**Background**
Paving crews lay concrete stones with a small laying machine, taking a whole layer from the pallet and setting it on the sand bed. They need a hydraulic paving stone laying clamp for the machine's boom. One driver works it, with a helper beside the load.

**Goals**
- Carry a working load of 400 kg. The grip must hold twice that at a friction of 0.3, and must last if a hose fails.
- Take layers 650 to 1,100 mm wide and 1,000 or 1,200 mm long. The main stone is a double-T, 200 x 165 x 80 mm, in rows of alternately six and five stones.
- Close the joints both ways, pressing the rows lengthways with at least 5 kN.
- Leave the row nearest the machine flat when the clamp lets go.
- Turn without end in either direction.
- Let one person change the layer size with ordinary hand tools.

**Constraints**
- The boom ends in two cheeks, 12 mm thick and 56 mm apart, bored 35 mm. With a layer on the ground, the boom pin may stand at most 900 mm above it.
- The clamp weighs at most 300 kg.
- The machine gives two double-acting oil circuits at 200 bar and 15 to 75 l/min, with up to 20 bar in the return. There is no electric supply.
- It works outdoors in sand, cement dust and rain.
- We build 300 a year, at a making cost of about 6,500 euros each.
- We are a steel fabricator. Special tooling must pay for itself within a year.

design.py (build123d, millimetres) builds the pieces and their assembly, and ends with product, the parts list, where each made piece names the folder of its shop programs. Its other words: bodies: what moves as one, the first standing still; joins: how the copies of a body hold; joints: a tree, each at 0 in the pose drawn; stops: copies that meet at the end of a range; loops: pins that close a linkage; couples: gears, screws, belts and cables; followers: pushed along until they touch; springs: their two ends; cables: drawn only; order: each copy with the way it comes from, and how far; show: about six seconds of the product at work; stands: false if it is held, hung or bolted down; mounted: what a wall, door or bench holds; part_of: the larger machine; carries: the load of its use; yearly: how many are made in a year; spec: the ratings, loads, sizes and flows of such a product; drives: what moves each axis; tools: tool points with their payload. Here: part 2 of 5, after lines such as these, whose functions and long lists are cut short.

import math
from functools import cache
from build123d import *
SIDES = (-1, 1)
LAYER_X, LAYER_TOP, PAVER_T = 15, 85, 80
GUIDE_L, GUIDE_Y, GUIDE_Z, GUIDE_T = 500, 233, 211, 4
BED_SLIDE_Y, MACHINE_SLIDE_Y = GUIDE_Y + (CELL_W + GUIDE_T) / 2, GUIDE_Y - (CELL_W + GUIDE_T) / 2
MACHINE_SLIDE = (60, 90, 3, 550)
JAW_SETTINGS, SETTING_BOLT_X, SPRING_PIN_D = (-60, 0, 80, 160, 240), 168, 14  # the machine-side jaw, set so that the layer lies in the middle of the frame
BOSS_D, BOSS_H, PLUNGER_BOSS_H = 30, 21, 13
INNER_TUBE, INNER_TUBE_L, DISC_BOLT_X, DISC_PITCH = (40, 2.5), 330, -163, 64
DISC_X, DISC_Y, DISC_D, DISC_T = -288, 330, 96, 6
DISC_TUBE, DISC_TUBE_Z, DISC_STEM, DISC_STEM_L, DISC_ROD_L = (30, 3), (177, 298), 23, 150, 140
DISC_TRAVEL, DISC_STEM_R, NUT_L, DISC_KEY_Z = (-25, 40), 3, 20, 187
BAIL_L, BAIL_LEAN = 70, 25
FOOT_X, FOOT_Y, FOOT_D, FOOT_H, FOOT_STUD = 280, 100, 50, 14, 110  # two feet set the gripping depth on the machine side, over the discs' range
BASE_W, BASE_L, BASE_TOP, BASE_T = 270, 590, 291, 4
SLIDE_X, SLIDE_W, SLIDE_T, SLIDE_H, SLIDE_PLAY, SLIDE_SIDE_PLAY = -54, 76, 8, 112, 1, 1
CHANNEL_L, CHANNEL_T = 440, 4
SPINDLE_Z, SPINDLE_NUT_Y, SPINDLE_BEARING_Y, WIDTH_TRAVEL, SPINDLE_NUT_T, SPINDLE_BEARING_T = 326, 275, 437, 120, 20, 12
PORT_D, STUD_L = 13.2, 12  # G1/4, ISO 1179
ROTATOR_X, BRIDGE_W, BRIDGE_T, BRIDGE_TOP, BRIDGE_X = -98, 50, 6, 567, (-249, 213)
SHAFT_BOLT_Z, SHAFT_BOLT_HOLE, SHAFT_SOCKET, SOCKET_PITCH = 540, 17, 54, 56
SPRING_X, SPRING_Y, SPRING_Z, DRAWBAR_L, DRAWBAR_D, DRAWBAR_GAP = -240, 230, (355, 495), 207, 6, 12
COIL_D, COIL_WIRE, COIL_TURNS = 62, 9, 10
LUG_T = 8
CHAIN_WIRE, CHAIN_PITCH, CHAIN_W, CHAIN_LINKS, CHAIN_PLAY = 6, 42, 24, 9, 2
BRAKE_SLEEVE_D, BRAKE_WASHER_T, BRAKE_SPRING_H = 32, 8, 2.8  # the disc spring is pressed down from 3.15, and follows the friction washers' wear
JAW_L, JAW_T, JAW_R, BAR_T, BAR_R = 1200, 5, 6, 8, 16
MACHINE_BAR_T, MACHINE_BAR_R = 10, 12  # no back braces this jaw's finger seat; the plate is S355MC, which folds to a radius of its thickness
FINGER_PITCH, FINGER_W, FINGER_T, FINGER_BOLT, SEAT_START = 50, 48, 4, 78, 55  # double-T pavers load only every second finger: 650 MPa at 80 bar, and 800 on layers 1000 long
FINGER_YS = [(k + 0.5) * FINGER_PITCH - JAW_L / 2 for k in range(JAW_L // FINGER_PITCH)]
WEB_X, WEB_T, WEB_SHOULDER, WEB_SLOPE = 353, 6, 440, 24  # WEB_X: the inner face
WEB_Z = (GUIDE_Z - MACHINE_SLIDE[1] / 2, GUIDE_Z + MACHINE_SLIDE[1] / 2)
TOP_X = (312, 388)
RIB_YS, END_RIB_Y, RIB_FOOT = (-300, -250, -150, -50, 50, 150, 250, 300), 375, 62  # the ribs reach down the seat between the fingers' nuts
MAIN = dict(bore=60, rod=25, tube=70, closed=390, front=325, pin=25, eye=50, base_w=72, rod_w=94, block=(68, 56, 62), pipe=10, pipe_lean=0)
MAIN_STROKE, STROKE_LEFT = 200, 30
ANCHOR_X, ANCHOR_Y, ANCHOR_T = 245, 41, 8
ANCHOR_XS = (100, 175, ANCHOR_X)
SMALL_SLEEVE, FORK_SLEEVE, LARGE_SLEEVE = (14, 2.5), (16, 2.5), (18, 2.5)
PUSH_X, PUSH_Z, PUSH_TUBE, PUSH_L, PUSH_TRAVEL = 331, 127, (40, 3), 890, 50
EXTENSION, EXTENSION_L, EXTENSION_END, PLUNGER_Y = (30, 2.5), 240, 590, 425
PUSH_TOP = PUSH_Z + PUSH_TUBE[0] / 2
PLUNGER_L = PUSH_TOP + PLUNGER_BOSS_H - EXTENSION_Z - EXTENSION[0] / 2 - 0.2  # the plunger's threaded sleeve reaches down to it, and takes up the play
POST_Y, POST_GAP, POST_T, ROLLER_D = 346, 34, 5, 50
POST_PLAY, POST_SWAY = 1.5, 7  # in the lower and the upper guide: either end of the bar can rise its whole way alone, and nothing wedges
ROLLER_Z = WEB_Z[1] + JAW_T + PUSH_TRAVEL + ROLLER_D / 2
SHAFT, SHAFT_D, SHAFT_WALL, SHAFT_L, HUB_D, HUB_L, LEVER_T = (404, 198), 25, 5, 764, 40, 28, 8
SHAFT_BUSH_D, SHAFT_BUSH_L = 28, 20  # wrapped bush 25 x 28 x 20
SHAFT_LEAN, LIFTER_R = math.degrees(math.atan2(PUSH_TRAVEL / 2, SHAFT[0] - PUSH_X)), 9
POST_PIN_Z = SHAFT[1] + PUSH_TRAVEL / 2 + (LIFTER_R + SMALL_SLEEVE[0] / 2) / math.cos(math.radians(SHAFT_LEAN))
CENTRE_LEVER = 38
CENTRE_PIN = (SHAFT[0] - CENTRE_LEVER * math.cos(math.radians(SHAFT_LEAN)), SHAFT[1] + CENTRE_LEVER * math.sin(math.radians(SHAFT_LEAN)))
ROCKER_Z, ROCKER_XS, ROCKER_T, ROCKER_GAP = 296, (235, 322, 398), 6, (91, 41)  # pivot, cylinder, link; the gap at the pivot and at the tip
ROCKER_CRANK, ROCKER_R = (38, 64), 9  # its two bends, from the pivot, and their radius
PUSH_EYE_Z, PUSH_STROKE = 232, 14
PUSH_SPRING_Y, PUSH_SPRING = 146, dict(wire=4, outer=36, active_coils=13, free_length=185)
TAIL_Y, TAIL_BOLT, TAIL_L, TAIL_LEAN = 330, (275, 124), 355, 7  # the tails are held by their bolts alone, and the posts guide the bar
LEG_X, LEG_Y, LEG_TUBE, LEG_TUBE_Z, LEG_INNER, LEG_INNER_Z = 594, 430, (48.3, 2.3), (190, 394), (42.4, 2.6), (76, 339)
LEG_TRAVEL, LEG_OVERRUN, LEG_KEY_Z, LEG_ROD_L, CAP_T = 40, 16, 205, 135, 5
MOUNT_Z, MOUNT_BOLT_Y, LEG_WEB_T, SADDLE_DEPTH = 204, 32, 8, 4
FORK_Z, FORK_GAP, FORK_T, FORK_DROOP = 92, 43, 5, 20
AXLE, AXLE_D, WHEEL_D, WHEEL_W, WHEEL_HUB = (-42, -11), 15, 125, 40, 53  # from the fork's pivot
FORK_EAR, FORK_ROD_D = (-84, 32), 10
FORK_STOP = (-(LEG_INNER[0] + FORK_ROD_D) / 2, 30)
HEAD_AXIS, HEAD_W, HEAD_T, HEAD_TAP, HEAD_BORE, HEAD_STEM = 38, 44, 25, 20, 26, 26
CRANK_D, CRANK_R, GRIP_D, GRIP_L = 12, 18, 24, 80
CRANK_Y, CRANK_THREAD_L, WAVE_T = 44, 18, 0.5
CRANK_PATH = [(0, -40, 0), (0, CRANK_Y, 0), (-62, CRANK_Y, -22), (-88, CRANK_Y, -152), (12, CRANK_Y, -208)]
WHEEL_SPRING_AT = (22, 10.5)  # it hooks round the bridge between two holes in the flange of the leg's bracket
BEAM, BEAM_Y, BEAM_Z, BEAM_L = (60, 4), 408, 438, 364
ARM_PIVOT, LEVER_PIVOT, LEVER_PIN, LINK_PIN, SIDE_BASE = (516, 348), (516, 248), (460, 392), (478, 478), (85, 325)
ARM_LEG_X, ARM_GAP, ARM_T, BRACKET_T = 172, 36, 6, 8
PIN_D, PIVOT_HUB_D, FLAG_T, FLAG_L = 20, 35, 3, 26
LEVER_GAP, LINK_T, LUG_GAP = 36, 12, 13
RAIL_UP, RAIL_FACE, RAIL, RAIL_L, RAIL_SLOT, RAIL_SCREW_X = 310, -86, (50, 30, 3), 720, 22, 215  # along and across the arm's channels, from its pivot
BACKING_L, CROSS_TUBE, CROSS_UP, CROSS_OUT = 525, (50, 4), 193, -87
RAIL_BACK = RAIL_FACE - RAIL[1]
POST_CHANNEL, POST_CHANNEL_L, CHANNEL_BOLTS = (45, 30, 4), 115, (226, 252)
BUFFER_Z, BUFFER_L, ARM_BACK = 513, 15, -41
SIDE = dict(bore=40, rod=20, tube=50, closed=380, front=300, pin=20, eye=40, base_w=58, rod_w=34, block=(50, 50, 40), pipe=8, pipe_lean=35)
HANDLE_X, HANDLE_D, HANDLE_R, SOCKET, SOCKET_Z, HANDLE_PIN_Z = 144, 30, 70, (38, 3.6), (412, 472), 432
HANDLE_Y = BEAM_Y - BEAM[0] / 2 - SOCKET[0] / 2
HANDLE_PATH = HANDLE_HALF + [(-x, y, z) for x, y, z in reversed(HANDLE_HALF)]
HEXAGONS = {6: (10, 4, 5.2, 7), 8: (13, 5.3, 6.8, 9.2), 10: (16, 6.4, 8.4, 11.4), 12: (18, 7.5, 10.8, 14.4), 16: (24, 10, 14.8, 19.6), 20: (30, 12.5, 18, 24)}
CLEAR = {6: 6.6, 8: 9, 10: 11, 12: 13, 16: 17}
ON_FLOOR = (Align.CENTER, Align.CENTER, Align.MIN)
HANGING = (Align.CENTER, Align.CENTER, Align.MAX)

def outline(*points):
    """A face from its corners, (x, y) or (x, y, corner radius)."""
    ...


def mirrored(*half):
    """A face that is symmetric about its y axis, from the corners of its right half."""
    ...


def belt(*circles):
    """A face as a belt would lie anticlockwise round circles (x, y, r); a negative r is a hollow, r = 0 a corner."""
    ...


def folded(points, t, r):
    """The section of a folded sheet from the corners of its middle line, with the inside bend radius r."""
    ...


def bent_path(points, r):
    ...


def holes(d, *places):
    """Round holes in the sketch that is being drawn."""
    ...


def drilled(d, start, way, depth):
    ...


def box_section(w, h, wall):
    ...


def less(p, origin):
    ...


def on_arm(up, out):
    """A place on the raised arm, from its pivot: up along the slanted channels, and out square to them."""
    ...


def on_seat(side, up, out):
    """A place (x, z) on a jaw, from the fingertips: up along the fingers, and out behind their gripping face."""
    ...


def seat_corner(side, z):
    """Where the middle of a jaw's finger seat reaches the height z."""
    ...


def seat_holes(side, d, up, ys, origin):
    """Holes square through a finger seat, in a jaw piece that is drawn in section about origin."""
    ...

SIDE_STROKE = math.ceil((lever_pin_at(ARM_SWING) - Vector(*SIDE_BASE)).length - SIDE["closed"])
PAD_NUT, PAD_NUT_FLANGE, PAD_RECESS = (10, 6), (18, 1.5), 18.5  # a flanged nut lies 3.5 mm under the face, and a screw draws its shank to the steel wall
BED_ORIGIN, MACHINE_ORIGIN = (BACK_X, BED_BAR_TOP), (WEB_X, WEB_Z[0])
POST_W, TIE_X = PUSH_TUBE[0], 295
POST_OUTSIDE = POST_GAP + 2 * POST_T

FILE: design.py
def make_machine_jaw_bar():
    z, tab, foot = WEB_Z[0] - MACHINE_BAR_T / 2, PUSH_X - POST_W / 2 - 10, FOOT_X - WEB_X
    line = [(WEB_X, z), seat_corner(1, z), on_seat(1, SEAT_START, FINGER_T + MACHINE_BAR_T / 2)]
    tie = [(0, FOOT_Y + 22, 0), (foot - 20, FOOT_Y + 22, 18), (foot - 20, FOOT_Y - 16, 18), (TIE_X - WEB_X, 50, 15)]
    with BuildPart() as part:
        extrude(folded([less(p, MACHINE_ORIGIN) for p in line], MACHINE_BAR_T, MACHINE_BAR_R), JAW_L / 2, both=True)
        with BuildSketch(Plane.XZ):  # lower guides of the push-off bar's posts
            for y in (-POST_Y, POST_Y):
                add(outline((0, y - 34), (0, y + 34), (tab - WEB_X, y + 34, 6), (tab - WEB_X, y - 34, 6)))
            add(outline(*tie, *[(x, -y, r) for x, y, r in reversed(tie)]))  # ties the anchor plates together, and carries the feet
            holes(16, (foot, -FOOT_Y), (foot, FOOT_Y))
            with Locations(*[(PUSH_X - WEB_X, s * POST_Y) for s in SIDES]):
                Rectangle(POST_W + 1, POST_OUTSIDE + 2 * POST_PLAY, mode=Mode.SUBTRACT)
        extrude(amount=MACHINE_BAR_T)
        add(seat_holes(1, CLEAR[10], FINGER_BOLT, FINGER_YS, MACHINE_ORIGIN), mode=Mode.SUBTRACT)
    return part.part


def make_machine_jaw_web():
    high, half = WEB_Z[1] - WEB_Z[0], JAW_L / 2
    end = high - (half - WEB_SHOULDER) * math.tan(math.radians(WEB_SLOPE))
    with BuildPart() as part:
        with BuildSketch():
            add(mirrored((half, 0), (half, end), (WEB_SHOULDER, high, 2 * JAW_R)))
            for y, w in ((-POST_Y, 14), (0, 52), (POST_Y, 14)):  # windows for the shaft's levers
                add(Pos(y, 0) * mirrored((w / 2, -1), (w / 2, 70, 5)), mode=Mode.SUBTRACT)
            for s in SIDES:
                for d, y, z in ((10, 572, 15), (20, 540, 22), (30, 496, 32), (36, LEG_Y, MOUNT_Z - WEB_Z[0]), (30, 275, 45), (36, MACHINE_SLIDE_Y, 45), (36, 100, 45)):
                    holes(d, (s * y, z))
        extrude(amount=WEB_T / 2, both=True)
    return part.part


def make_jaw_end_wall():  # with web, bar and top it closes each end of the jaw to a box
    high, start, half = WEB_Z[1] - WEB_Z[0], END_RIB_Y + WEB_T / 2 - LEG_Y, JAW_L / 2 - LEG_Y
    end = high - (JAW_L / 2 - WEB_SHOULDER) * math.tan(math.radians(WEB_SLOPE))
    with BuildPart() as part:
        with BuildSketch():
            add(outline((start, 0), (half, 0), (half, end), (WEB_SHOULDER - LEG_Y, high, 2 * JAW_R), (start, high)))
            holes(CLEAR[12], *[(e * MOUNT_BOLT_Y, MOUNT_Z - WEB_Z[0]) for e in SIDES])
        extrude(amount=WEB_T / 2, both=True)
    return part.part


def make_machine_jaw_top():
    slope = math.radians(WEB_SLOPE)
    knee = WEB_SHOULDER + JAW_T / 2 * math.tan(slope / 2)
    run = JAW_L / 2 - 2 - knee
    inner, outer, post = TOP_X[0] - WEB_X, TOP_X[1] - WEB_X, PUSH_X - WEB_X
    with BuildPart() as part:
        extrude(folded([(-knee - run, JAW_T / 2 - run * math.tan(slope)), (-knee, JAW_T / 2), (knee, JAW_T / 2), (knee + run, JAW_T / 2 - run * math.tan(slope))], JAW_T, 2 * JAW_R), outer, dir=(0, 0, 1))
        with BuildSketch(Plane.XZ.offset(-JAW_T)):  # the middle is wider; sketch x runs along the jaw
            add(mirrored((WEB_SHOULDER - 15, 0), (POST_Y + 40, inner - 14, 10), (POST_Y - 36, inner - 14, 6), (POST_Y - 44, inner, 6), (14, inner, 3), (14, post + 3, 10)))
        extrude(amount=JAW_T)
        with BuildSketch(Plane.XZ.offset(-JAW_T)):
            add(mirrored((30, outer + 1), (30, WEB_T + 12, 5)))  # the rocker's link passes here
            with Locations(*[(s * POST_Y + e * (POST_GAP + POST_T) / 2, post) for s in SIDES for e in SIDES]):
                Rectangle(POST_T + 2 * POST_SWAY, POST_W + 1)
            with Locations(*[(s * 112, -16) for s in SIDES]):
                Circle(12)
        extrude(amount=JAW_T, mode=Mode.SUBTRACT)
    return part.part


def make_jaw_rib():
    """It wraps round the bar's fold and braces the finger seat."""
    x0, z0, z1 = WEB_X + WEB_T - SHAFT[0], WEB_Z[0] - SHAFT[1], WEB_Z[1] - SHAFT[1]
    back, r = FINGER_T + MACHINE_BAR_T, MACHINE_BAR_R + MACHINE_BAR_T
    toe, heel, a, b = (less(on_seat(1, up, out), SHAFT) for up, out in ((RIB_FOOT, back), (RIB_FOOT, back + 5), (0, back - r), (100, back - r)))
    fold = (a[0] + (b[0] - a[0]) * (z0 - r - a[1]) / (b[1] - a[1]), z0 - r)
    with BuildPart() as part:
        with BuildSketch():
            add(belt((x0, z0, 0), (*fold, -r), (*toe, 0), (*heel, 0), (*fold, r + 18), (0, 0, 29), (TOP_X[1] - SHAFT[0] - 6, z1, 0), (x0, z1, 0)))
            holes(HUB_D + 0.3, (0, 0))
            holes(16, (-26, 30))
        extrude(amount=WEB_T / 2, both=True)
    return part.part


def make_end_rib():
    x0, z0, z1 = WEB_X + WEB_T - SHAFT[0], WEB_Z[0] - SHAFT[1], WEB_Z[1] - SHAFT[1]
    with BuildPart() as part:
        with BuildSketch():
            add(belt((x0, z0, 0), (-10, z0, 0), (0, 0, 25), (TOP_X[1] - SHAFT[0] - 6, z1, 0), (x0, z1, 0)))
            holes(SHAFT_D + 5, (0, 0))
            holes(16, (-26, 30))
        extrude(amount=WEB_T / 2, both=True)
    return part.part


def make_bearing_boss():  # four ribs have one, and these are reamed in line after welding; the shaft passes clear through the others
    with BuildPart() as part:
        Cylinder(HUB_D / 2, SHAFT_BUSH_L)
        chamfer(part.edges().filter_by(GeomType.CIRCLE), 0.5)
        Cylinder(SHAFT_BUSH_D / 2, SHAFT_BUSH_L, mode=Mode.SUBTRACT)
    return part.part


def make_machine_slide():  # five settings
    w, h, wall, length = MACHINE_SLIDE
    with BuildPart() as part:
        extrude(box_section(w, h, wall), length)
        for out in JAW_SETTINGS:
            add(drilled(SPRING_PIN_D + 0.5, (0, h / 2, WEB_X - SETTING_BOLT_X + out), (0, -1, 0), wall), mode=Mode.SUBTRACT)
    return part.part


def make_anchor_plate():  # three settings for the main cylinder, and the pivots of the push-off drive
    origin = (ANCHOR_X, GUIDE_Z)
    corners = [(WEB_X, WEB_Z[0]), (WEB_X, WEB_Z[1]), (275, WEB_Z[1], 15), (ROCKER_XS[0] + 14, ROCKER_Z + 16, 14), (ROCKER_XS[0] - 14, ROCKER_Z + 16, 14), (208, 241, 15), (ANCHOR_XS[0] - 28, 241, 22), (ANCHOR_XS[0] - 28, 181, 22), (255, 181, 30), (TIE_X - 5, WEB_Z[0], 10)]
    with BuildPart() as part:
        with BuildSketch():
            add(outline(*[(*less(p[:2], origin), *p[2:]) for p in corners]))
            holes(MAIN["pin"] + 0.3, *[(x - origin[0], 0) for x in ANCHOR_XS])
            holes(SMALL_SLEEVE[0] + 0.3, less((ROCKER_XS[0], ROCKER_Z), origin))
            holes(CLEAR[8], less((ROCKER_XS[1], PUSH_EYE_Z), origin))
        extrude(amount=ANCHOR_T / 2, both=True)
    return part.part


# ---------------------------------------------------------------- push-off device

PILOT, PILOT_L, PILOT_HOLE = (22, 2), 140, 26


def make_spring_pilot():
    return sleeve(PILOT, PILOT_L)


def make_push_bar():
    size, wall = PUSH_TUBE
    with BuildPart() as part:
        extrude(box_section(size, size, wall), PUSH_L / 2, both=True)
        for s in SIDES:
            add([drilled(PILOT_HOLE, (0, size / 2, s * PUSH_SPRING_Y), (0, -1, 0), wall), drilled(CLEAR[12], (0, size / 2, s * PLUNGER_Y), (0, -1, 0), wall)], mode=Mode.SUBTRACT)
    return part.part


def make_bar_extension():
    size, wall = EXTENSION
    with BuildPart() as part:
        extrude(box_section(size, size, wall), EXTENSION_L)
        for k in range(3):  # for layers of 1200, 1100 and 1000
            add(drilled(6.5, (0, size / 2, EXTENSION_END - PLUNGER_Y - 50 * k), (0, -1, 0), wall), mode=Mode.SUBTRACT)
    return part.part


def make_plunger_boss():
    with BuildPart() as part:
        Cylinder(10, PLUNGER_BOSS_H, align=ON_FLOOR)
        chamfer(part.edges().sort_by(Axis.Z)[-1], 1)
        Cylinder(6, PLUNGER_BOSS_H, align=ON_FLOOR, mode=Mode.SUBTRACT)  # M12 x 1.5
    return part.part


def make_post_plate():
    with BuildPart() as part:
        with BuildSketch():
            add(belt((0, ROLLER_Z - PUSH_TOP, POST_W / 2), (-POST_W / 2, 0, 0), (POST_W / 2, 0, 0)))
            holes(CLEAR[8], (0, ROLLER_Z - PUSH_TOP), (0, POST_PIN_Z - PUSH_TOP))
        extrude(amount=POST_T / 2, both=True)
    return part.part


def make_tail_lug():
    x = PUSH_X - PUSH_TUBE[0] / 2 - TAIL_BOLT[0]
    with BuildPart() as part:
        with BuildSketch():
            add(belt((0, 0, 15), (x, PUSH_Z - TAIL_BOLT[1] - 14, 0), (x, PUSH_Z - TAIL_BOLT[1] + 14, 0)))
            holes(CLEAR[10], (0, 0))
        extrude(amount=WEB_T / 2, both=True)
    return part.part


def make_hold_down_tail():
    with BuildPart() as part:
        with BuildSketch():
            add(outline((18, -15, 8), (18, 15, 8), (-TAIL_L, 15, 2), (-TAIL_L, -15, 2)))
            holes(CLEAR[10], (0, 0))
        extrude(amount=WEB_T / 2, both=True)
    return part.part


HUB_YS = (-(POST_Y - (LEVER_T + HUB_L) / 2), (LEVER_T + HUB_L) / 2, POST_Y - (LEVER_T + HUB_L) / 2)
OUTER_BEARING_Y = HUB_YS[-1] - (HUB_L + SHAFT_BUSH_L) / 2 - 1  # the hubs beside them keep the shaft in its place
BEARINGS = {0: -OUTER_BEARING_Y, 3: RIB_YS[3], 4: RIB_YS[4], 7: OUTER_BEARING_Y}  # by their ribs


def make_push_shaft():
    with BuildPart() as part:
        Cylinder(SHAFT_D / 2, SHAFT_L)
        chamfer(part.edges().filter_by(GeomType.CIRCLE), 1)
        Cylinder(SHAFT_D / 2 - SHAFT_WALL, SHAFT_L, mode=Mode.SUBTRACT)
        add([drilled(8, (-SHAFT_D, 0, y), (1, 0, 0), 2 * SHAFT_D) for y in HUB_YS], mode=Mode.SUBTRACT)
    return part.part


def make_lever_hub():
    with BuildPart() as part:
        Cylinder(HUB_D / 2, HUB_L)
        Cylinder(SHAFT_D / 2 + 0.1, HUB_L, mode=Mode.SUBTRACT)
        add(drilled(8, (-HUB_D, 0, 0), (1, 0, 0), 2 * HUB_D), mode=Mode.SUBTRACT)
    return part.part


def make_lifting_lever():  # only lifts: the springs press the bar down, and it stays on the stones as the lever goes on
    hollow = 40
    with BuildPart() as part:
        with BuildSketch():
            add(belt((0, 0, 24), (44, -LIFTER_R - hollow, -hollow), (86, 0, LIFTER_R), (44, LIFTER_R + hollow + 3, -hollow)))
            holes(SHAFT_D + 0.5, (0, 0))
        extrude(amount=LEVER_T / 2, both=True)
    return part.part


def make_centre_lever():
    with BuildPart() as part:
        with BuildSketch():
            add(belt((0, 0, 24), (CENTRE_LEVER, 0, 15)))
            holes(SHAFT_D + 0.5, (0, 0))
            holes(SMALL_SLEEVE[0] + 0.3, (CENTRE_LEVER, 0))
        extrude(amount=LEVER_T / 2, both=True)
    return part.part


def make_rocker_link():
    length = math.dist(CENTRE_PIN, (ROCKER_XS[2], ROCKER_Z))
    with BuildPart() as part:
        with BuildSketch():
            add(belt((0, 0, 10), (length / 2, -129, -120), (length, 0, 13), (length / 2, 129, -120)))
            holes(CLEAR[8], (0, 0))
            holes(SMALL_SLEEVE[0] + 0.3, (length, 0))
        extrude(amount=POST_T / 2, both=True)
    return part.part


def make_rocker():
    wide, narrow = ((gap + ROCKER_T) / 2 for gap in ROCKER_GAP)
    middle, tip = (x - ROCKER_XS[0] for x in ROCKER_XS[1:])
    with BuildPart() as part:
        extrude(folded([(-14, wide), (ROCKER_CRANK[0], wide), (ROCKER_CRANK[1], narrow), (tip + 14, narrow)], ROCKER_T, ROCKER_R), 14, both=True)
        with BuildSketch(Plane.XZ):
            Rectangle(400, 40)
            with Locations((tip / 2, 0)):
                SlotCenterToCenter(tip, 28, mode=Mode.SUBTRACT)
            with Locations((0, 0), (tip, 0)):
                Circle(CLEAR[8] / 2)
            with Locations((middle, 0)):
                Circle(6.15)
        extrude(amount=-2 * wide, mode=Mode.SUBTRACT)
    return part.part


def sleeve(tube, length):
    with BuildPart() as part:
        with BuildSketch():
            Circle(tube[0] / 2)
            Circle(tube[0] / 2 - tube[1], mode=Mode.SUBTRACT)
        extrude(amount=length / 2, both=True)
    return part.part


def make_post_sleeve():
    return sleeve(SMALL_SLEEVE, POST_GAP)


def make_link_sleeve():
    return sleeve(SMALL_SLEEVE, LEVER_T + 1)


def make_tip_sleeve():
    return sleeve(SMALL_SLEEVE, ROCKER_GAP[1])


def make_rocker_sleeve():
    return sleeve(SMALL_SLEEVE, ROCKER_GAP[0])


EYE_PIN_L, EYE_PIN_TAP = 2 * ANCHOR_Y - ANCHOR_T, 18


def make_eye_pin():  # a screw from each side holds it between the anchor plates
    with BuildPart() as part:
        Cylinder(SMALL_SLEEVE[0] / 2, EYE_PIN_L)
        add([drilled(8, (0, 0, s * EYE_PIN_L / 2), (0, 0, -s), EYE_PIN_TAP) for s in SIDES], mode=Mode.SUBTRACT)
    return part.part


def make_lug_sleeve():
    return sleeve(LARGE_SLEEVE, LUG_GAP)


def make_fork_sleeve():
    return sleeve(FORK_SLEEVE, FORK_GAP)


EAR_GAP, BRIDGE_SLEEVE = BRIDGE_W + 2 * BRIDGE_T + 1, (25, 4)


def make_bridge_sleeve():
    return sleeve(BRIDGE_SLEEVE, EAR_GAP)


PUSH_SPRING_L = WEB_Z[1] - PUSH_TOP


def make_push_spring():
    with BuildPart() as part:
        Cylinder(PUSH_SPRING["outer"] / 2, PUSH_SPRING_L, align=ON_FLOOR)
        Cylinder(PUSH_SPRING["outer"] / 2 - PUSH_SPRING["wire"], PUSH_SPRING_L, align=ON_FLOOR, mode=Mode.SUBTRACT)
    return part.part


# ---------------------------------------------------------------- disc supports and wheel legs

def make_inner_tube():
    size, wall = INNER_TUBE
    with BuildPart() as part:
        extrude(box_section(size, size, wall), INNER_TUBE_L)
        for k in range(-1, 3):
            add(drilled(SPRING_PIN_D + 0.5, (-size / 2, 0, DISC_BOLT_X - DISC_X - DISC_TUBE[0] / 2 + k * DISC_PITCH), (1, 0, 0), size), mode=Mode.SUBTRACT)
    return part.part


def make_disc_tube():
    with BuildPart() as part:
        extrude(box_section(DISC_TUBE[0], *DISC_TUBE), DISC_TUBE_Z[1] - DISC_TUBE_Z[0])
        add(drilled(CLEAR[6], (0, 0, DISC_KEY_Z - DISC_TUBE_Z[0]), (-1, 0, 0), DISC_TUBE[0]), mode=Mode.SUBTRACT)
    return part.part


def make_disc_cap():
    with BuildPart() as part:
        with BuildSketch():
            RectangleRounded(DISC_TUBE[0], DISC_TUBE[0], 2 * DISC_TUBE[1])
            holes(12.3, (0, 0))
        extrude(amount=CAP_T)
    return part.part


STEM_BORE, KEY_SLOT_W = DISC_STEM_L - NUT_L - 1, 6.4
STEM_SLOT_L, STEM_SLOT_Z = DISC_TRAVEL[1] - DISC_TRAVEL[0] + 6 - KEY_SLOT_W, DISC_KEY_Z - LAYER_TOP - DISC_T - sum(DISC_TRAVEL) / 2


def make_disc_stem():
    with BuildPart() as part:
        with BuildSketch():
            RectangleRounded(DISC_STEM, DISC_STEM, DISC_STEM_R)
        extrude(amount=DISC_STEM_L)
        revolve(Plane.XZ * outline((0, 0), (7, 0), (7, STEM_BORE), (6, STEM_BORE + 0.6), (6, DISC_STEM_L), (0, DISC_STEM_L)), Axis.Z, mode=Mode.SUBTRACT)
        with BuildSketch(Plane.YZ):  # a screw in this slot ends its travel both ways
            with Locations((0, STEM_SLOT_Z)):
                SlotCenterToCenter(STEM_SLOT_L, KEY_SLOT_W, rotation=90)
        extrude(amount=-DISC_STEM, mode=Mode.SUBTRACT)
    return part.part


def make_support_disc():
    with BuildPart() as part:
        with BuildSketch():
            Circle(DISC_D / 2)
            holes(8, (0, 0))  # drains the stem
        extrude(amount=DISC_T)
    return part.part


def make_crank_head(bored=True):
    with BuildPart() as part:
        extrude(Plane.YZ * mirrored((HEAD_STEM / 2, 0), (HEAD_STEM / 2, HEAD_AXIS - 12, 5), (HEAD_W / 2, HEAD_AXIS - 12, 2), (HEAD_W / 2, HEAD_AXIS + 12, 3)), HEAD_T / 2, both=True)
        if bored:
            add(drilled(CRANK_D + 0.2, (0, -HEAD_W / 2, HEAD_AXIS), (0, 1, 0), HEAD_W), mode=Mode.SUBTRACT)
            add(drilled(12, (0, 0, 0), (0, 0, 1), HEAD_BORE), mode=Mode.SUBTRACT)
            add(drilled(6, (0, 0, HEAD_TAP / 2), (0, -1, 0), HEAD_STEM), mode=Mode.SUBTRACT)  # set screw
    return part.part


BAIL_W, BAIL_T = 25, 3
BAIL_PATH = [(x, s * (HEAD_W + WAVE_T + BAIL_T) / 2) for x, s in ((-BAIL_W / 2, -1), (BAIL_L, -1), (BAIL_L, 1), (-BAIL_W / 2, 1))]


def make_folding_handle():
    with BuildPart() as part:
        extrude(folded(BAIL_PATH, BAIL_T, 1.5 * BAIL_T), BAIL_W / 2, both=True)
        add(drilled(CRANK_D + 0.2, (0, -HEAD_W, 0), (0, 1, 0), 2 * HEAD_W), mode=Mode.SUBTRACT)
    return part.part


def make_leg_mount():
    with BuildPart() as part:
        with BuildSketch():
            RectangleRounded(92, 64, 8)
            holes(CLEAR[12], (-MOUNT_BOLT_Y, 0), (MOUNT_BOLT_Y, 0))
        extrude(amount=WEB_T / 2, both=True)
    return part.part


BRACKET_X = TOP_X[1] + WEB_T
BRACKET_L, BRACKET_FOOT, BRACKET_RISE = LEG_X - LEG_TUBE[0] / 2 - BRACKET_X, -15, 43
BRACKET_LEAN = math.degrees(math.atan2(BRACKET_RISE, BRACKET_L))


def make_leg_bracket():
    with BuildPart() as part:
        with BuildSketch():
            add(outline((0, BRACKET_FOOT), (BRACKET_L, BRACKET_FOOT + BRACKET_RISE), (BRACKET_L, 98), (91, 52, 120), (12, 46, 10), (0, 32)))
            with Locations((46, 20)):
                SlotOverall(38, 20, rotation=BRACKET_LEAN, mode=Mode.SUBTRACT)
            holes(22, (146, 54))
        extrude(amount=LEG_WEB_T / 2, both=True)
    return part.part


def make_leg_flange():
    """Welded to the mount and saddled on the leg's tube, it takes the wheels' side load."""
    length = math.hypot(BRACKET_L, BRACKET_RISE) - GUIDE_T * math.tan(math.radians(BRACKET_LEAN))
    with BuildPart() as part:
        with BuildSketch():
            add(outline((0, -22), (length + SADDLE_DEPTH, -16), (length + SADDLE_DEPTH, 16), (0, 22)))
            holes(LEG_TUBE[0], (length + LEG_TUBE[0] / 2, 0))
            x, y = WHEEL_SPRING_AT
            holes(7, (x - 3.5, y))
            holes(12, (x + GUIDE_T + 6, y))
        extrude(amount=GUIDE_T / 2, both=True)
    return part.part


def make_leg_tube():
    with BuildPart() as part:
        add(Pos(0, 0, (LEG_TUBE_Z[1] - LEG_TUBE_Z[0]) / 2) * sleeve(LEG_TUBE, LEG_TUBE_Z[1] - LEG_TUBE_Z[0]))
        add(drilled(CLEAR[6], (0, 0, LEG_KEY_Z - LEG_TUBE_Z[0]), (-1, 0, 0), LEG_TUBE[0]), mode=Mode.SUBTRACT)
    return part.part


def make_leg_cap():
    with BuildPart() as part:
        with BuildSketch():
            Circle(LEG_TUBE[0] / 2 + 2)
            holes(12.3, (0, 0))
        extrude(amount=CAP_T)
    return part.part


# Wound up, the leg's nut meets the spindle's collar; wound down, it runs off the thread. So the crank never loads the key screw.
LEG_SLOT_L, LEG_SLOT_Z = 2 * LEG_TRAVEL + LEG_OVERRUN + 4, LEG_KEY_Z - LEG_INNER_Z[0] + LEG_OVERRUN / 2


def make_leg_slider():
    length = LEG_INNER_Z[1] - LEG_INNER_Z[0]
    with BuildPart() as part:
        add(Pos(0, 0, length / 2) * sleeve(LEG_INNER, length))
        add(drilled(FORK_SLEEVE[0] + 0.25, (0, -LEG_INNER[0], FORK_Z - LEG_INNER_Z[0]), (0, 1, 0), 2 * LEG_INNER[0]), mode=Mode.SUBTRACT)
        with BuildSketch(Plane.YZ):  # a screw in this slot keeps it from turning and from dropping out
            with Locations((0, LEG_SLOT_Z)):
                SlotCenterToCenter(LEG_SLOT_L, KEY_SLOT_W, rotation=90)
        extrude(amount=-LEG_INNER[0], mode=Mode.SUBTRACT)
    return part.part


def make_leg_nut():
    with BuildPart() as part:
        Cylinder(LEG_INNER[0] / 2 - LEG_INNER[1] - 0.15, NUT_L, align=HANGING)
        chamfer(part.edges().filter_by(GeomType.CIRCLE), 1)
        Cylinder(6, NUT_L, align=HANGING, mode=Mode.SUBTRACT)
    return part.part


def make_fork_plate():
    with BuildPart() as part:
        with BuildSketch():
            add(belt((0, 0, 16), (*FORK_STOP, 11), (*FORK_EAR, 11), (*AXLE, 17)))
            holes(CLEAR[10], (0, 0))
            holes(AXLE_D + 0.3, AXLE)
            holes(FORK_ROD_D + 0.3, FORK_STOP, FORK_EAR)
        extrude(amount=FORK_T / 2, both=True)
    return part.part


def make_fork_rod():
    with BuildPart() as part:
        Cylinder(FORK_ROD_D / 2, FORK_GAP + 2 * FORK_T)
    return part.part


AXLE_L, AXLE_TAP = FORK_GAP + 2 * (FORK_T + WHEEL_HUB + 1), 16


def make_wheel_axle():
    with BuildPart() as part:
        Cylinder(AXLE_D / 2, AXLE_L)
        add([drilled(8, (0, 0, s * AXLE_L / 2), (0, 0, -s), AXLE_TAP) for s in SIDES], mode=Mode.SUBTRACT)
    return part.part


def make_leg_crank():
    path = bent_path(CRANK_PATH, CRANK_R)
    with BuildPart() as part:
        with BuildSketch(Plane(CRANK_PATH[0], z_dir=(0, 1, 0))):
            Circle(CRANK_D / 2)
        sweep(path=path)
    return part.part


def make_crank_collar():
    with BuildPart() as part:
        with BuildSketch():
            Circle(HEAD_T / 2)
            holes(CRANK_D + 0.2, (0, 0))
        extrude(amount=FLAG_T)
    return part.part


WHEEL_SPRING = dict(wire=1.8, outer=15, active_coils=38, free_length=95)
FLANGE = Pos(BRACKET_X, 0, MOUNT_Z + BRACKET_FOOT) * Rot(0, -BRACKET_LEAN, 0) * Pos(0, 0, -GUIDE_T / 2)
WHEEL_SPRING_EYE = (FLANGE * Pos(*WHEEL_SPRING_AT, GUIDE_T / 2)).position
WHEEL_SPRING_WAY = Vector(LEG_X + FORK_EAR[0], WHEEL_SPRING_AT[1], FORK_Z + FORK_EAR[1]) - WHEEL_SPRING_EYE
WHEEL_SPRING_L = WHEEL_SPRING_WAY.length + FORK_ROD_D / 2 + WHEEL_SPRING["wire"]


def make_wheel_spring():
    wire, r = WHEEL_SPRING["wire"], (WHEEL_SPRING["outer"] - WHEEL_SPRING["wire"]) / 2
    with BuildPart() as part:
        add(Pos(0, 0, WHEEL_SPRING_L / 2) * sleeve((WHEEL_SPRING["outer"], wire), WHEEL_SPRING_L - 4 * r))
        with Locations(*[Pos(0, 0, z) * Rot(90, 0, 0) for z in (r, WHEEL_SPRING_L - r)]):
            Torus(r, wire / 2)
        with Locations(*[(s * r, 0, z) for s in SIDES for z in (1.6 * r, WHEEL_SPRING_L - 1.6 * r)]):
            Cylinder(0.45 * wire, 1.2 * r)
        Box(4 * r, 4 * r, WHEEL_SPRING_L, align=ON_FLOOR, mode=Mode.INTERSECT)  # its length counts to the middle of the hooks' wire
    return part.part


# ---------------------------------------------------------------- side units

BEAM_HOLE = BEAM[0] + 0.2


def beam_window(origin):
    return Pos(*less((BEAM_Y, BEAM_Z), origin)) * mirrored((BEAM_HOLE / 2, -BEAM_HOLE / 2, 2 * BEAM[1]), (BEAM_HOLE / 2, BEAM_HOLE / 2, 2 * BEAM[1]))


SLIDE_TAIL = -120
FLAG_LEAN = 130  # of the flag on the lever's pivot


def make_side_slide_plate():
    low, high = BASE_TOP + SLIDE_PLAY, BASE_TOP + SLIDE_PLAY + SLIDE_H
    ring = [(SLIDE_TAIL + 5, low + 5, 5), (416, low - 70, -70), (*LEVER_PIVOT, 27), (476, 292, 55), (479, 382, -30), (439, 469, 10), (378, 469, 10), (CHANNEL_L / 2 + WIDTH_TRAVEL - 2, high + 26, -26), (SLIDE_TAIL + 5, high - 5, 5)]
    with BuildPart() as part:
        with BuildSketch():
            add(belt(*[(*less(c[:2], LEVER_PIVOT), c[2]) for c in ring]))
            add(beam_window(LEVER_PIVOT), mode=Mode.SUBTRACT)
            holes(PIN_D + 0.2, (0, 0), less(SIDE_BASE, LEVER_PIVOT))
            holes(6, (FLAG_L * math.cos(math.radians(FLAG_LEAN)), FLAG_L * math.sin(math.radians(FLAG_LEAN))))
            with Locations(*[less((y, (low + high) / 2), LEVER_PIVOT) for y in (-28, 170)]):
                RectangleRounded(116, 68, 24, mode=Mode.SUBTRACT)
            with Locations(*[less((y, (low + high) / 2), LEVER_PIVOT) for y in range(256, 347, 30)]):
                SlotOverall(68, 14, rotation=90, mode=Mode.SUBTRACT)
        extrude(amount=SLIDE_T / 2, both=True)
    return part.part


def make_slide_spacer():
    with BuildPart() as part:
        with BuildSketch():
            Rectangle(SLIDE_W - 2 * SLIDE_T, SLIDE_H - 20)
            SlotOverall(60, 32, rotation=90, mode=Mode.SUBTRACT)
        extrude(amount=SLIDE_T / 2, both=True)
    return part.part


def make_spindle_bearing():
    x = -SLIDE_X - SLIDE_W / 2
    with BuildPart() as part:
        with BuildSketch():
            add(outline((-x, -33), (22, -33, 8), (22, 20, 12), (-x, 50)))
            holes(16.3, (0, 0))
        extrude(amount=SPINDLE_BEARING_T / 2, both=True)
    return part.part


def make_cross_beam():
    with BuildPart() as part:
        extrude(box_section(BEAM[0], *BEAM), BEAM_L / 2, both=True)
    return part.part


TAB_Y = ARM_PIVOT[0] + ARM_BACK - GUIDE_T - BUFFER_L - WEB_T / 2


def make_arm_bracket():
    ring = [(380, 410, 12), (*ARM_PIVOT, 24), (TAB_Y + 39, 440, -30), (TAB_Y + 9, BUFFER_Z - 15, 0), (TAB_Y - 12, BUFFER_Z - 15, 0), (380, 466, 12)]
    with BuildPart() as part:
        with BuildSketch():
            add(belt(*[(*less(c[:2], ARM_PIVOT), c[2]) for c in ring]))
            add(beam_window(ARM_PIVOT), mode=Mode.SUBTRACT)
            holes(PIVOT_HUB_D + 0.3, (0, 0))
        extrude(amount=BRACKET_T / 2, both=True)
    return part.part


def make_buffer_tab():
    with BuildPart() as part:
        with BuildSketch():
            add(belt((0, 0, 14), (-14, -15, 0), (14, -15, 0)))
            holes(6, (0, 0))
        extrude(amount=WEB_T / 2, both=True)
    return part.part


BUSH_D = 23  # wrapped bush 20 x 23


def pivot_hub(length):
    with BuildPart() as part:
        Cylinder(PIVOT_HUB_D / 2, length)
        chamfer(part.edges().filter_by(GeomType.CIRCLE), 0.5)
        Cylinder(BUSH_D / 2, length, mode=Mode.SUBTRACT)
    return part.part


ARM_HUB_L, LEVER_HUB_L = ARM_GAP - 1, SLIDE_W - 2 * SLIDE_T - 1


def make_arm_hub():
    return pivot_hub(ARM_HUB_L)


def make_side_lever_hub():
    return pivot_hub(LEVER_HUB_L)


def flag_pin(grip):
    """A pin that is welded into its flag, which lies on z = 0."""
    r = PIN_D / 2 - 0.03
    with BuildPart() as part:
        revolve(Plane.XZ * outline((0, FLAG_T + 1), (r - 1, FLAG_T + 1), (r, FLAG_T), (r, -grip), (r - 1, -grip - 1), (0, -grip - 1)), Axis.Z)
    return part.part


def make_arm_pin():
    return flag_pin(ARM_GAP + 2 * ARM_T)


def make_lever_pivot_pin():
    return flag_pin(SLIDE_W)


def make_lever_top_pin():
    return flag_pin(LEVER_GAP + 2 * LEVER_T)


def make_cylinder_pin():  # a spring pin through the cylinder's eye keeps it in
    with BuildPart() as part:
        Cylinder(PIN_D / 2 - 0.05, SLIDE_W - 1)
        chamfer(part.edges().filter_by(GeomType.CIRCLE), 1)
        add(drilled(8, (-PIN_D, 0, 0), (1, 0, 0), 2 * PIN_D), mode=Mode.SUBTRACT)
    return part.part


def make_pin_flag():
    with BuildPart() as part:
        with BuildSketch():
            add(belt((0, 0, 15), (FLAG_L, 0, 8)))
            holes(PIN_D + 0.2, (0, 0))
            holes(CLEAR[6], (FLAG_L, 0))
        extrude(amount=FLAG_T)
    return part.part


def make_handle_socket():
    length = SOCKET_Z[1] - SOCKET_Z[0]
    with BuildPart() as part:
        add(Pos(0, 0, length / 2) * sleeve(SOCKET, length))
        add(drilled(CLEAR[8], (-SOCKET[0], 0, HANDLE_PIN_Z - SOCKET_Z[0]), (1, 0, 0), 2 * SOCKET[0]), mode=Mode.SUBTRACT)
    return part.part


HANDLE_WALL = 2


def make_loop_handle():
    points = [less(p, (0, HANDLE_Y, SOCKET_Z[0])) for p in HANDLE_PATH]
    path = bent_path(points, HANDLE_R)
    with BuildPart() as part:
        with BuildSketch(Plane(points[0], z_dir=(0, 0, 1))):
            Circle(HANDLE_D / 2)
            Circle(HANDLE_D / 2 - HANDLE_WALL, mode=Mode.SUBTRACT)
        sweep(path=path)
        add([drilled(CLEAR[8], (s * HANDLE_X - 20, 0, HANDLE_PIN_Z - SOCKET_Z[0]), (1, 0, 0), 40) for s in SIDES], mode=Mode.SUBTRACT)
    return part.part


def make_side_lever():
    length = math.dist(LEVER_PIN, LEVER_PIVOT)
    with BuildPart() as part:
        with BuildSketch():
            add(belt((0, 0, 25), (0.45 * length, -132, -120), (length, 0, 20), (0.5 * length, -10, 42)))
            holes(PIVOT_HUB_D + 0.3, (0, 0))
            holes(PIN_D + 0.2, (length, 0))
            holes(6, (length - FLAG_L, 0))
        extrude(amount=LEVER_T / 2, both=True)
    return part.part


def make_side_link():
    length = math.dist(LEVER_PIN, LINK_PIN)
    with BuildPart() as part:
        with BuildSketch():
            add(belt((0, 0, 18), (length / 2, -112, -100), (length, 0, 17), (length / 2, 112, -100)))
            holes(PIN_D + 0.1, (0, 0))
            holes(LARGE_SLEEVE[0] + 0.2, (length, 0))
        extrude(amount=LINK_T / 2, both=True)
    return part.part


def make_arm_plate():
    with BuildPart() as part:
        with BuildSketch():
            add(outline((-28, -28, 28), (28, -28, 28), (28, 70, 60), (38, 232, 50), (*on_arm(266, RAIL_BACK + 20), 8), on_arm(266, RAIL_BACK), on_arm(160, RAIL_BACK), (ARM_BACK, 125, 60), (-28, 20, 60)))
            holes(PIN_D + 0.2, (0, 0))
            holes(6, (0, FLAG_L))
        extrude(amount=ARM_T / 2, both=True)
    return part.part


def make_arm_strap():
    with BuildPart() as part:
        with BuildSketch():
            RectangleRounded(ARM_GAP + 2 * ARM_T, 40, 2)
        extrude(amount=GUIDE_T / 2, both=True)
    return part.part


HEAD_PLATE_UP, HEAD_PLATE_T = (205, 266), 8


def make_arm_head_plate():
    with BuildPart() as part:
        with BuildSketch():
            Rectangle(ARM_GAP, HEAD_PLATE_UP[1] - HEAD_PLATE_UP[0])
            holes(CLEAR[10], *[(0, up - sum(HEAD_PLATE_UP) / 2) for up in CHANNEL_BOLTS])
        extrude(amount=HEAD_PLATE_T / 2, both=True)
    return part.part


def make_arm_cross_tube():
    with BuildPart() as part:
        extrude(box_section(CROSS_TUBE[0], *CROSS_TUBE), ARM_LEG_X - ARM_GAP / 2 - ARM_T, both=True)
        add(drilled(8, (CROSS_TUBE[0] / 2, 0, 0), (-1, 0, 0), CROSS_TUBE[1]), mode=Mode.SUBTRACT)  # vent
    return part.part


def make_arm_lug():
    pin, under = less(LINK_PIN, ARM_PIVOT), CROSS_UP - CROSS_TUBE[0] / 2
    with BuildPart() as part:
        with BuildSketch():
            add(belt((0, 0, 17), (*less(on_arm(under, CROSS_OUT + 19), pin), 0), (*less(on_arm(under, CROSS_OUT - 19), pin), 0)))
            holes(CLEAR[12], (0, 0))
        extrude(amount=LUG_T / 2, both=True)
    return part.part

def make_rail_post():
    w, h, t = POST_CHANNEL
    top = RAIL_UP - RAIL[0] / 2
    with BuildPart() as part:
        extrude(folded([((t - w) / 2, -h), ((t - w) / 2, -t / 2), ((w - t) / 2, -t / 2), ((w - t) / 2, -h)], t, t), POST_CHANNEL_L, dir=(0, 0, -1))
        for k in range(-1, 2):  # two depths
            add(drilled(CLEAR[10], (0, 0, CHANNEL_BOLTS[0] + k * (CHANNEL_BOLTS[1] - CHANNEL_BOLTS[0]) - top), (0, -1, 0), t), mode=Mode.SUBTRACT)
    return part.part


def make_rail_backing():
    h, w, wall = RAIL
    with BuildPart() as part:
        extrude(box_section(w, h, wall), BACKING_L / 2, both=True)
        for s in SIDES:  # a socket reaches the rail nuts through the back
            add([drilled(CLEAR[10], (w / 2, 0, s * RAIL_SCREW_X), (-1, 0, 0), wall), drilled(23, (-w / 2, 0, s * RAIL_SCREW_X), (1, 0, 0), wall)], mode=Mode.SUBTRACT)
    return part.part


SLOT_NUT_T = 16


def make_slot_nut():
    with BuildPart() as part:
        with BuildSketch():
            RectangleRounded(36, RAIL[0] - 2 * RAIL[2] - 4, 3)
            holes(16, (0, 0))
        extrude(amount=SLOT_NUT_T)
    return part.part


# ---------------------------------------------------------------- bought parts

def hexagon(flats, height):
    with BuildPart() as part:
        with BuildSketch():
            RegularPolygon(flats / 2, 6, major_radius=False)
        extrude(amount=height)
        corner, edge = flats * 0.58, flats * 0.06
        revolve(Plane.XZ * outline((0, 0), (corner, 0), (corner, height - edge), (flats * 0.48, height), (0, height)), Axis.Z, mode=Mode.INTERSECT)
    return part.part


@cache
def make_bolt(d, length):
    with BuildPart() as part:
        add(hexagon(*HEXAGONS[d][:2]))
        Cylinder(d / 2, length, align=HANGING)
    return part.part


FITTED_BOLT_L, FITTED_SHANK_L, FITTED_WASHER_T = 95, 66, 8


def make_fitted_bolt():
    """DIN 7968: its plain shank fills the holes of socket, shaft and both bridge sides."""
    with BuildPart() as part:
        add(make_bolt(16, FITTED_BOLT_L))
        Cylinder(SHAFT_BOLT_HOLE / 2 - 0.08, FITTED_SHANK_L, align=HANGING)
    return part.part


def make_cap_screw(d, length):
    with BuildPart() as part:
        Cylinder(5 * d / 6, d, align=ON_FLOOR)
        with BuildSketch(Plane.XY.offset(d)):
            RegularPolygon(5 * d / 12, 6, major_radius=False)
        extrude(amount=-0.55 * d, mode=Mode.SUBTRACT)
        Cylinder(d / 2, length, align=HANGING)
    return part.part


@cache
def make_nut(d, height=None):
    with BuildPart() as part:
        add(hexagon(HEXAGONS[d][0], height or HEXAGONS[d][2]))
        Cylinder(d / 2, 2 * d, align=ON_FLOOR, mode=Mode.SUBTRACT)
    return part.part


@cache
def make_lock_nut(d):
    flats, _, body, height = HEXAGONS[d]
    with BuildPart() as part:
        add(hexagon(flats, body))
        Cylinder(flats * 0.46, height, align=ON_FLOOR)
        Cylinder(d / 2, height, align=ON_FLOOR, mode=Mode.SUBTRACT)
    return part.part


def make_ring(bore, outside, height):
    """A washer, bush or roller."""
    with BuildPart() as part:
        Cylinder(outside / 2, height, align=ON_FLOOR)
        Cylinder(bore / 2, height, align=ON_FLOOR, mode=Mode.SUBTRACT)
    return part.part


def make_pad_nut():
    (shank, length), (flange, t) = PAD_NUT, PAD_NUT_FLANGE
    with BuildPart() as part:
        revolve(Plane.XZ * outline((4, 0), (shank / 2, 0), (shank / 2, length), (flange / 2, length), (flange / 2, length + t), (4, length + t)), Axis.Z)
    return part.part


def make_disc_spring():
    """DIN 2093 A 40, as it is pressed."""
    with BuildPart() as part:
        revolve(Plane.XZ * outline((20, 0), (20, 2.25), (10.2, BRAKE_SPRING_H), (10.2, BRAKE_SPRING_H - 2.25)), Axis.Z)
    return part.part


def make_depth_foot():
    with BuildPart() as part:
        revolve(Plane.XZ * outline((0, 0), (FOOT_D / 2, 0, 1), (FOOT_D / 2, 4), (14, 6), (0, 6)), Axis.Z)
        add(Pos(0, 0, 6) * hexagon(24, FOOT_H - 6))
        Cylinder(8, FOOT_H + FOOT_STUD, align=ON_FLOOR)
    return part.part


def make_threaded_rod(d, length):
    with BuildPart() as part:
        Cylinder(d / 2, length, align=HANGING)
    return part.part


def make_spring_pin(length):
    return sleeve((8, 1.5), length)


LINCH_L, LINCH = 42, {4.5: (8.5, 8, 45, 2), 6: (10.5, 8, 45, 2)}  # DIN 11023: head, its height, ring, wire


def make_linch_pin(d):
    """Its head rests on the shaft at z = 0; the shaft ends toward +y."""
    head, tall, _, wire = LINCH[d]
    with BuildPart() as part:
        revolve(Plane.XZ * outline((0, tall), (head / 2, tall, 2), (head / 2, 0), (d / 2, 0), (d / 2, 0.6 * d - LINCH_L), (d / 4, -LINCH_L), (0, -LINCH_L)), Axis.Z)
        add(drilled(wire + 0.3, (-head, 0, tall / 2), (1, 0, 0), 2 * head), mode=Mode.SUBTRACT)
    return part.part


def make_linch_ring(d):
    """Snapped over the shaft's end, it rests on the pin's side."""
    head, tall, ring, wire = LINCH[d]
    r, out = (ring - wire) / 2, (head + wire) / 2
    drop = math.sqrt(r * r - out * out) + r
    plane = Plane((0, 0, tall / 2), x_dir=(1, 0, 0), z_dir=Vector(0, -1, 0).rotate(Axis.X, math.degrees(math.asin((d + wire + 0.1) / 2 / drop))))
    with BuildPart() as part:
        with BuildLine(plane) as path:
            Line((0.5, 0), (out, 0))
            ThreePointArc((out, 0), (0, -drop), (-out, 0))
            Line((-out, 0), (-0.5, 0))
            fillet([v for v in path.vertices() if abs(v.X) > 1], 1.5 * wire)
        with BuildSketch(Plane((0.5, 0, tall / 2), z_dir=(1, 0, 0))):
            Circle(wire / 2)
        sweep(path=path.wires()[0])
    return part.part


def make_spring_bolt():
    """Cam-action index plunger, M20 x 1.5, on the face of its boss."""
    lever = bent_path([(0, 0, 20), (0, 0, 40), (42, 0, 40)], 9)
    with BuildPart() as part:
        with BuildSketch(Plane.XY.offset(20)):
            Circle(4.5)
        sweep(path=lever)
        add(hexagon(24, 10))
        Cylinder(10, 26, align=ON_FLOOR)
        Cylinder(10, BOSS_H - 1, align=HANGING)
        Cylinder(SPRING_PIN_D / 2, BOSS_H + 12, align=HANGING)
    return part.part


def make_plunger():
    with BuildPart() as part:
        revolve(Plane.XZ * outline((0, 26), (12.5, 26, 4), (12.5, 17, 2), (5, 14), (5, 5), (0, 5)), Axis.Z)
        add(hexagon(14, 5))
        Cylinder(6, PLUNGER_L, align=HANGING)
        Cylinder(3, PLUNGER_L + 6, align=HANGING)
    return part.part


def make_buffer():
    with BuildPart() as part:
        Cylinder(12.5, BUFFER_L, align=ON_FLOOR)
        fillet(part.edges().sort_by(Axis.Z)[-1], 3)
        Cylinder(3, 10, align=HANGING)
    return part.part


def make_wheel():
    """Stands on the end of its hub, which is long on this side."""
    r, bore, a = WHEEL_D / 2, AXLE_D / 2 + 0.15, WHEEL_HUB - WHEEL_W
    with BuildPart() as part:
        revolve(Plane.XZ * outline((bore, 0), (16, 0), (18, a + 4), (r - 16, a + 4), (r - 13, a), (r, a, 8), (r, WHEEL_HUB, 8), (r - 13, WHEEL_HUB), (r - 16, WHEEL_HUB - 3), (19, WHEEL_HUB - 3), (16, WHEEL_HUB), (bore, WHEEL_HUB)), Axis.Z)
    return part.part


def make_crank_grip():
    bore = CRANK_D / 2 - 0.2  # it stretches over the rod
    with BuildPart() as part:
        revolve(Plane.XZ * outline((0, 6), (GRIP_D / 2, 6, 6), (GRIP_D / 2, 6 - GRIP_L, 3), (bore, 6 - GRIP_L), (bore, 0), (0, 0)), Axis.Z)
    return part.part


def make_c_rail():
    h, w, t = RAIL
    x, y = (w - t) / 2, (h - t) / 2
    with BuildPart() as part:
        extrude(folded([(x, RAIL_SLOT / 2), (x, y), (-x, y), (-x, -y), (x, -y), (x, -RAIL_SLOT / 2)], t, 1.5), RAIL_L / 2, both=True)
        add([drilled(CLEAR[10], (-w / 2, 0, s * RAIL_SCREW_X - LAYER_X), (1, 0, 0), t) for s in SIDES], mode=Mode.SUBTRACT)
    return part.part


def make_chain():
    """Hangs along +x from the bolt in its first link."""
    r = (CHAIN_W - CHAIN_WIRE) / 2
    half = (CHAIN_PITCH + CHAIN_WIRE) / 2
    ring = outline((-half, -r, r), (half, -r, r), (half, r, r), (-half, r, r)).outer_wire()
    with BuildPart() as link:
        with BuildSketch(Plane((0, -r, 0), z_dir=(1, 0, 0))):
            Circle(CHAIN_WIRE / 2)
        sweep(path=ring)
    step = CHAIN_PITCH - 0.02  # the links lie a hair apart
    return Part([Pos(CHAIN_PITCH / 2 - CHAIN_WIRE + k * step, 0) * Rot(90 * (k % 2), 0, 0) * link.part.solid() for k in range(CHAIN_LINKS)])


def make_suspension_spring():
    r, length, end = (COIL_D - COIL_WIRE) / 2, SPRING_Z[1] - SPRING_Z[0], 6
    with BuildPart() as part:
        with BuildLine() as helix:
            Helix((length - 2 * end) / COIL_TURNS, length - 2 * end, r, center=(0, 0, end))
        with BuildSketch(Plane(helix.line @ 0, z_dir=helix.line % 0)):
            Circle(COIL_WIRE / 2)
        sweep(is_frenet=True)
        add([Pos(0, 0, z) * make_ring(COIL_D - 2 * COIL_WIRE - 1, COIL_D + 1, end) for z in (0, length - end)])  # closed and ground ends
    return part.part


def make_drawbar():
    """Hangs from its bolt at the origin; its two hooks take the far end of the coil."""
    w, hook = 9, COIL_D / 2 + 2
    path = bent_path([(-hook, -DRAWBAR_L), (-w, -DRAWBAR_L), (-w, w - 1), (w, w - 1), (w, -DRAWBAR_L), (hook, -DRAWBAR_L)], 8)
    with BuildPart() as part:
        with BuildSketch(Plane((-hook, -DRAWBAR_L, 0), z_dir=(1, 0, 0))):
            Circle(DRAWBAR_D / 2)
        sweep(path=path)
    return part.part


def cylinder_eye(x, way, size, width, slot=0):
    neck = (1 if slot else 0.6) * size["eye"]
    with BuildPart() as part:
        with BuildSketch(Plane.XZ):
            with Locations((x, 0)):
                Circle(size["eye"] / 2)
            with Locations((x + way * neck / 2, 0)):
                Rectangle(neck, 0.7 * size["eye"])
            holes(size["pin"] + 0.1, (x, 0))
        extrude(amount=width / 2, both=True)
        if slot:
            with Locations((x, 0, 0)):
                Box(2 * neck - 16, slot, size["eye"], mode=Mode.SUBTRACT)
    return part.part


CYLINDER_BASE, PISTON_L, CYLINDER_PORTS, BLOCK_START, GAUGE_PORT_Z = 42, 28, (46, 72), 34, 46


def cylinder_barrel(size, stroke):
    """Along +x from its pin. Both ports stand in a block at the base, and a pipe along the tube leads the second to the gland."""
    neck, gland, pipe = 0.55 * size["eye"], CYLINDER_BASE + PISTON_L + stroke + 6, size["pipe"]
    length, _, top = size["block"]
    out, r = Vector(0, 0, 1).rotate(Axis.X, size["pipe_lean"]), (size["tube"] + pipe) / 2 + 0.5
    with BuildPart() as part:
        add(drilled(size["tube"], (neck, 0, 0), (1, 0, 0), size["front"] - neck))
        chamfer(part.edges().filter_by(GeomType.CIRCLE), 2)
        with Locations((BLOCK_START + length / 2, 0, 0)):
            Box(*size["block"], align=ON_FLOOR)
        add([drilled(pipe, out * r + Vector(BLOCK_START, 0, 0), (1, 0, 0), gland - BLOCK_START), drilled(pipe + 6, (gland, 0, 0), out, r + pipe / 2 + 2)])
        add(cylinder_eye(0, 1, size, size["base_w"]))
        add([drilled(size["bore"], (CYLINDER_BASE, 0, 0), (1, 0, 0), PISTON_L + stroke), drilled(size["rod"] + 0.1, (CYLINDER_BASE, 0, 0), (1, 0, 0), size["front"])], mode=Mode.SUBTRACT)
        add([drilled(PORT_D, (x, 0, top), (0, 0, -1), STUD_L + 2) for x in CYLINDER_PORTS], mode=Mode.SUBTRACT)
    return part.part


GAUGE_PORT = (CYLINDER_PORTS[1], -MAIN["block"][1] / 2, GAUGE_PORT_Z)


def make_main_barrel():
    """Its block holds the check valve's cartridge, and has a port for the gauge between that valve and the rod side."""
    x, y, z = GAUGE_PORT
    with BuildPart() as part:
        add(cylinder_barrel(MAIN, MAIN_STROKE))
        add(Location(Plane((x, -y, z), z_dir=(0, 1, 0), x_dir=(1, 0, 0))) * hexagon(22, 8))
        add(drilled(PORT_D, GAUGE_PORT, (0, 1, 0), STUD_L + 2), mode=Mode.SUBTRACT)
    return part.part


def make_side_barrel():
    with BuildPart() as part:
        add(cylinder_barrel(SIDE, SIDE_STROKE))
        add(drilled(8, (0, 0, -SIDE["eye"]), (0, 0, 1), 2 * SIDE["eye"]), mode=Mode.SUBTRACT)  # for the spring pin
    return part.part


def cylinder_rod(size, slot=0):
    with BuildPart() as part:
        add([drilled(size["bore"] - 0.1, (CYLINDER_BASE, 0, 0), (1, 0, 0), PISTON_L), drilled(size["rod"], (CYLINDER_BASE, 0, 0), (1, 0, 0), size["closed"] - CYLINDER_BASE - (0.9 if slot else 0.55) * size["eye"])])
        add(cylinder_eye(size["closed"], -1, size, size["rod_w"], slot))
    return part.part


PUSH_PORTS, PUSH_PORT_X, PUSH_TOP_END, PUSH_ROD_D = (34, 72), -38, 88, 12
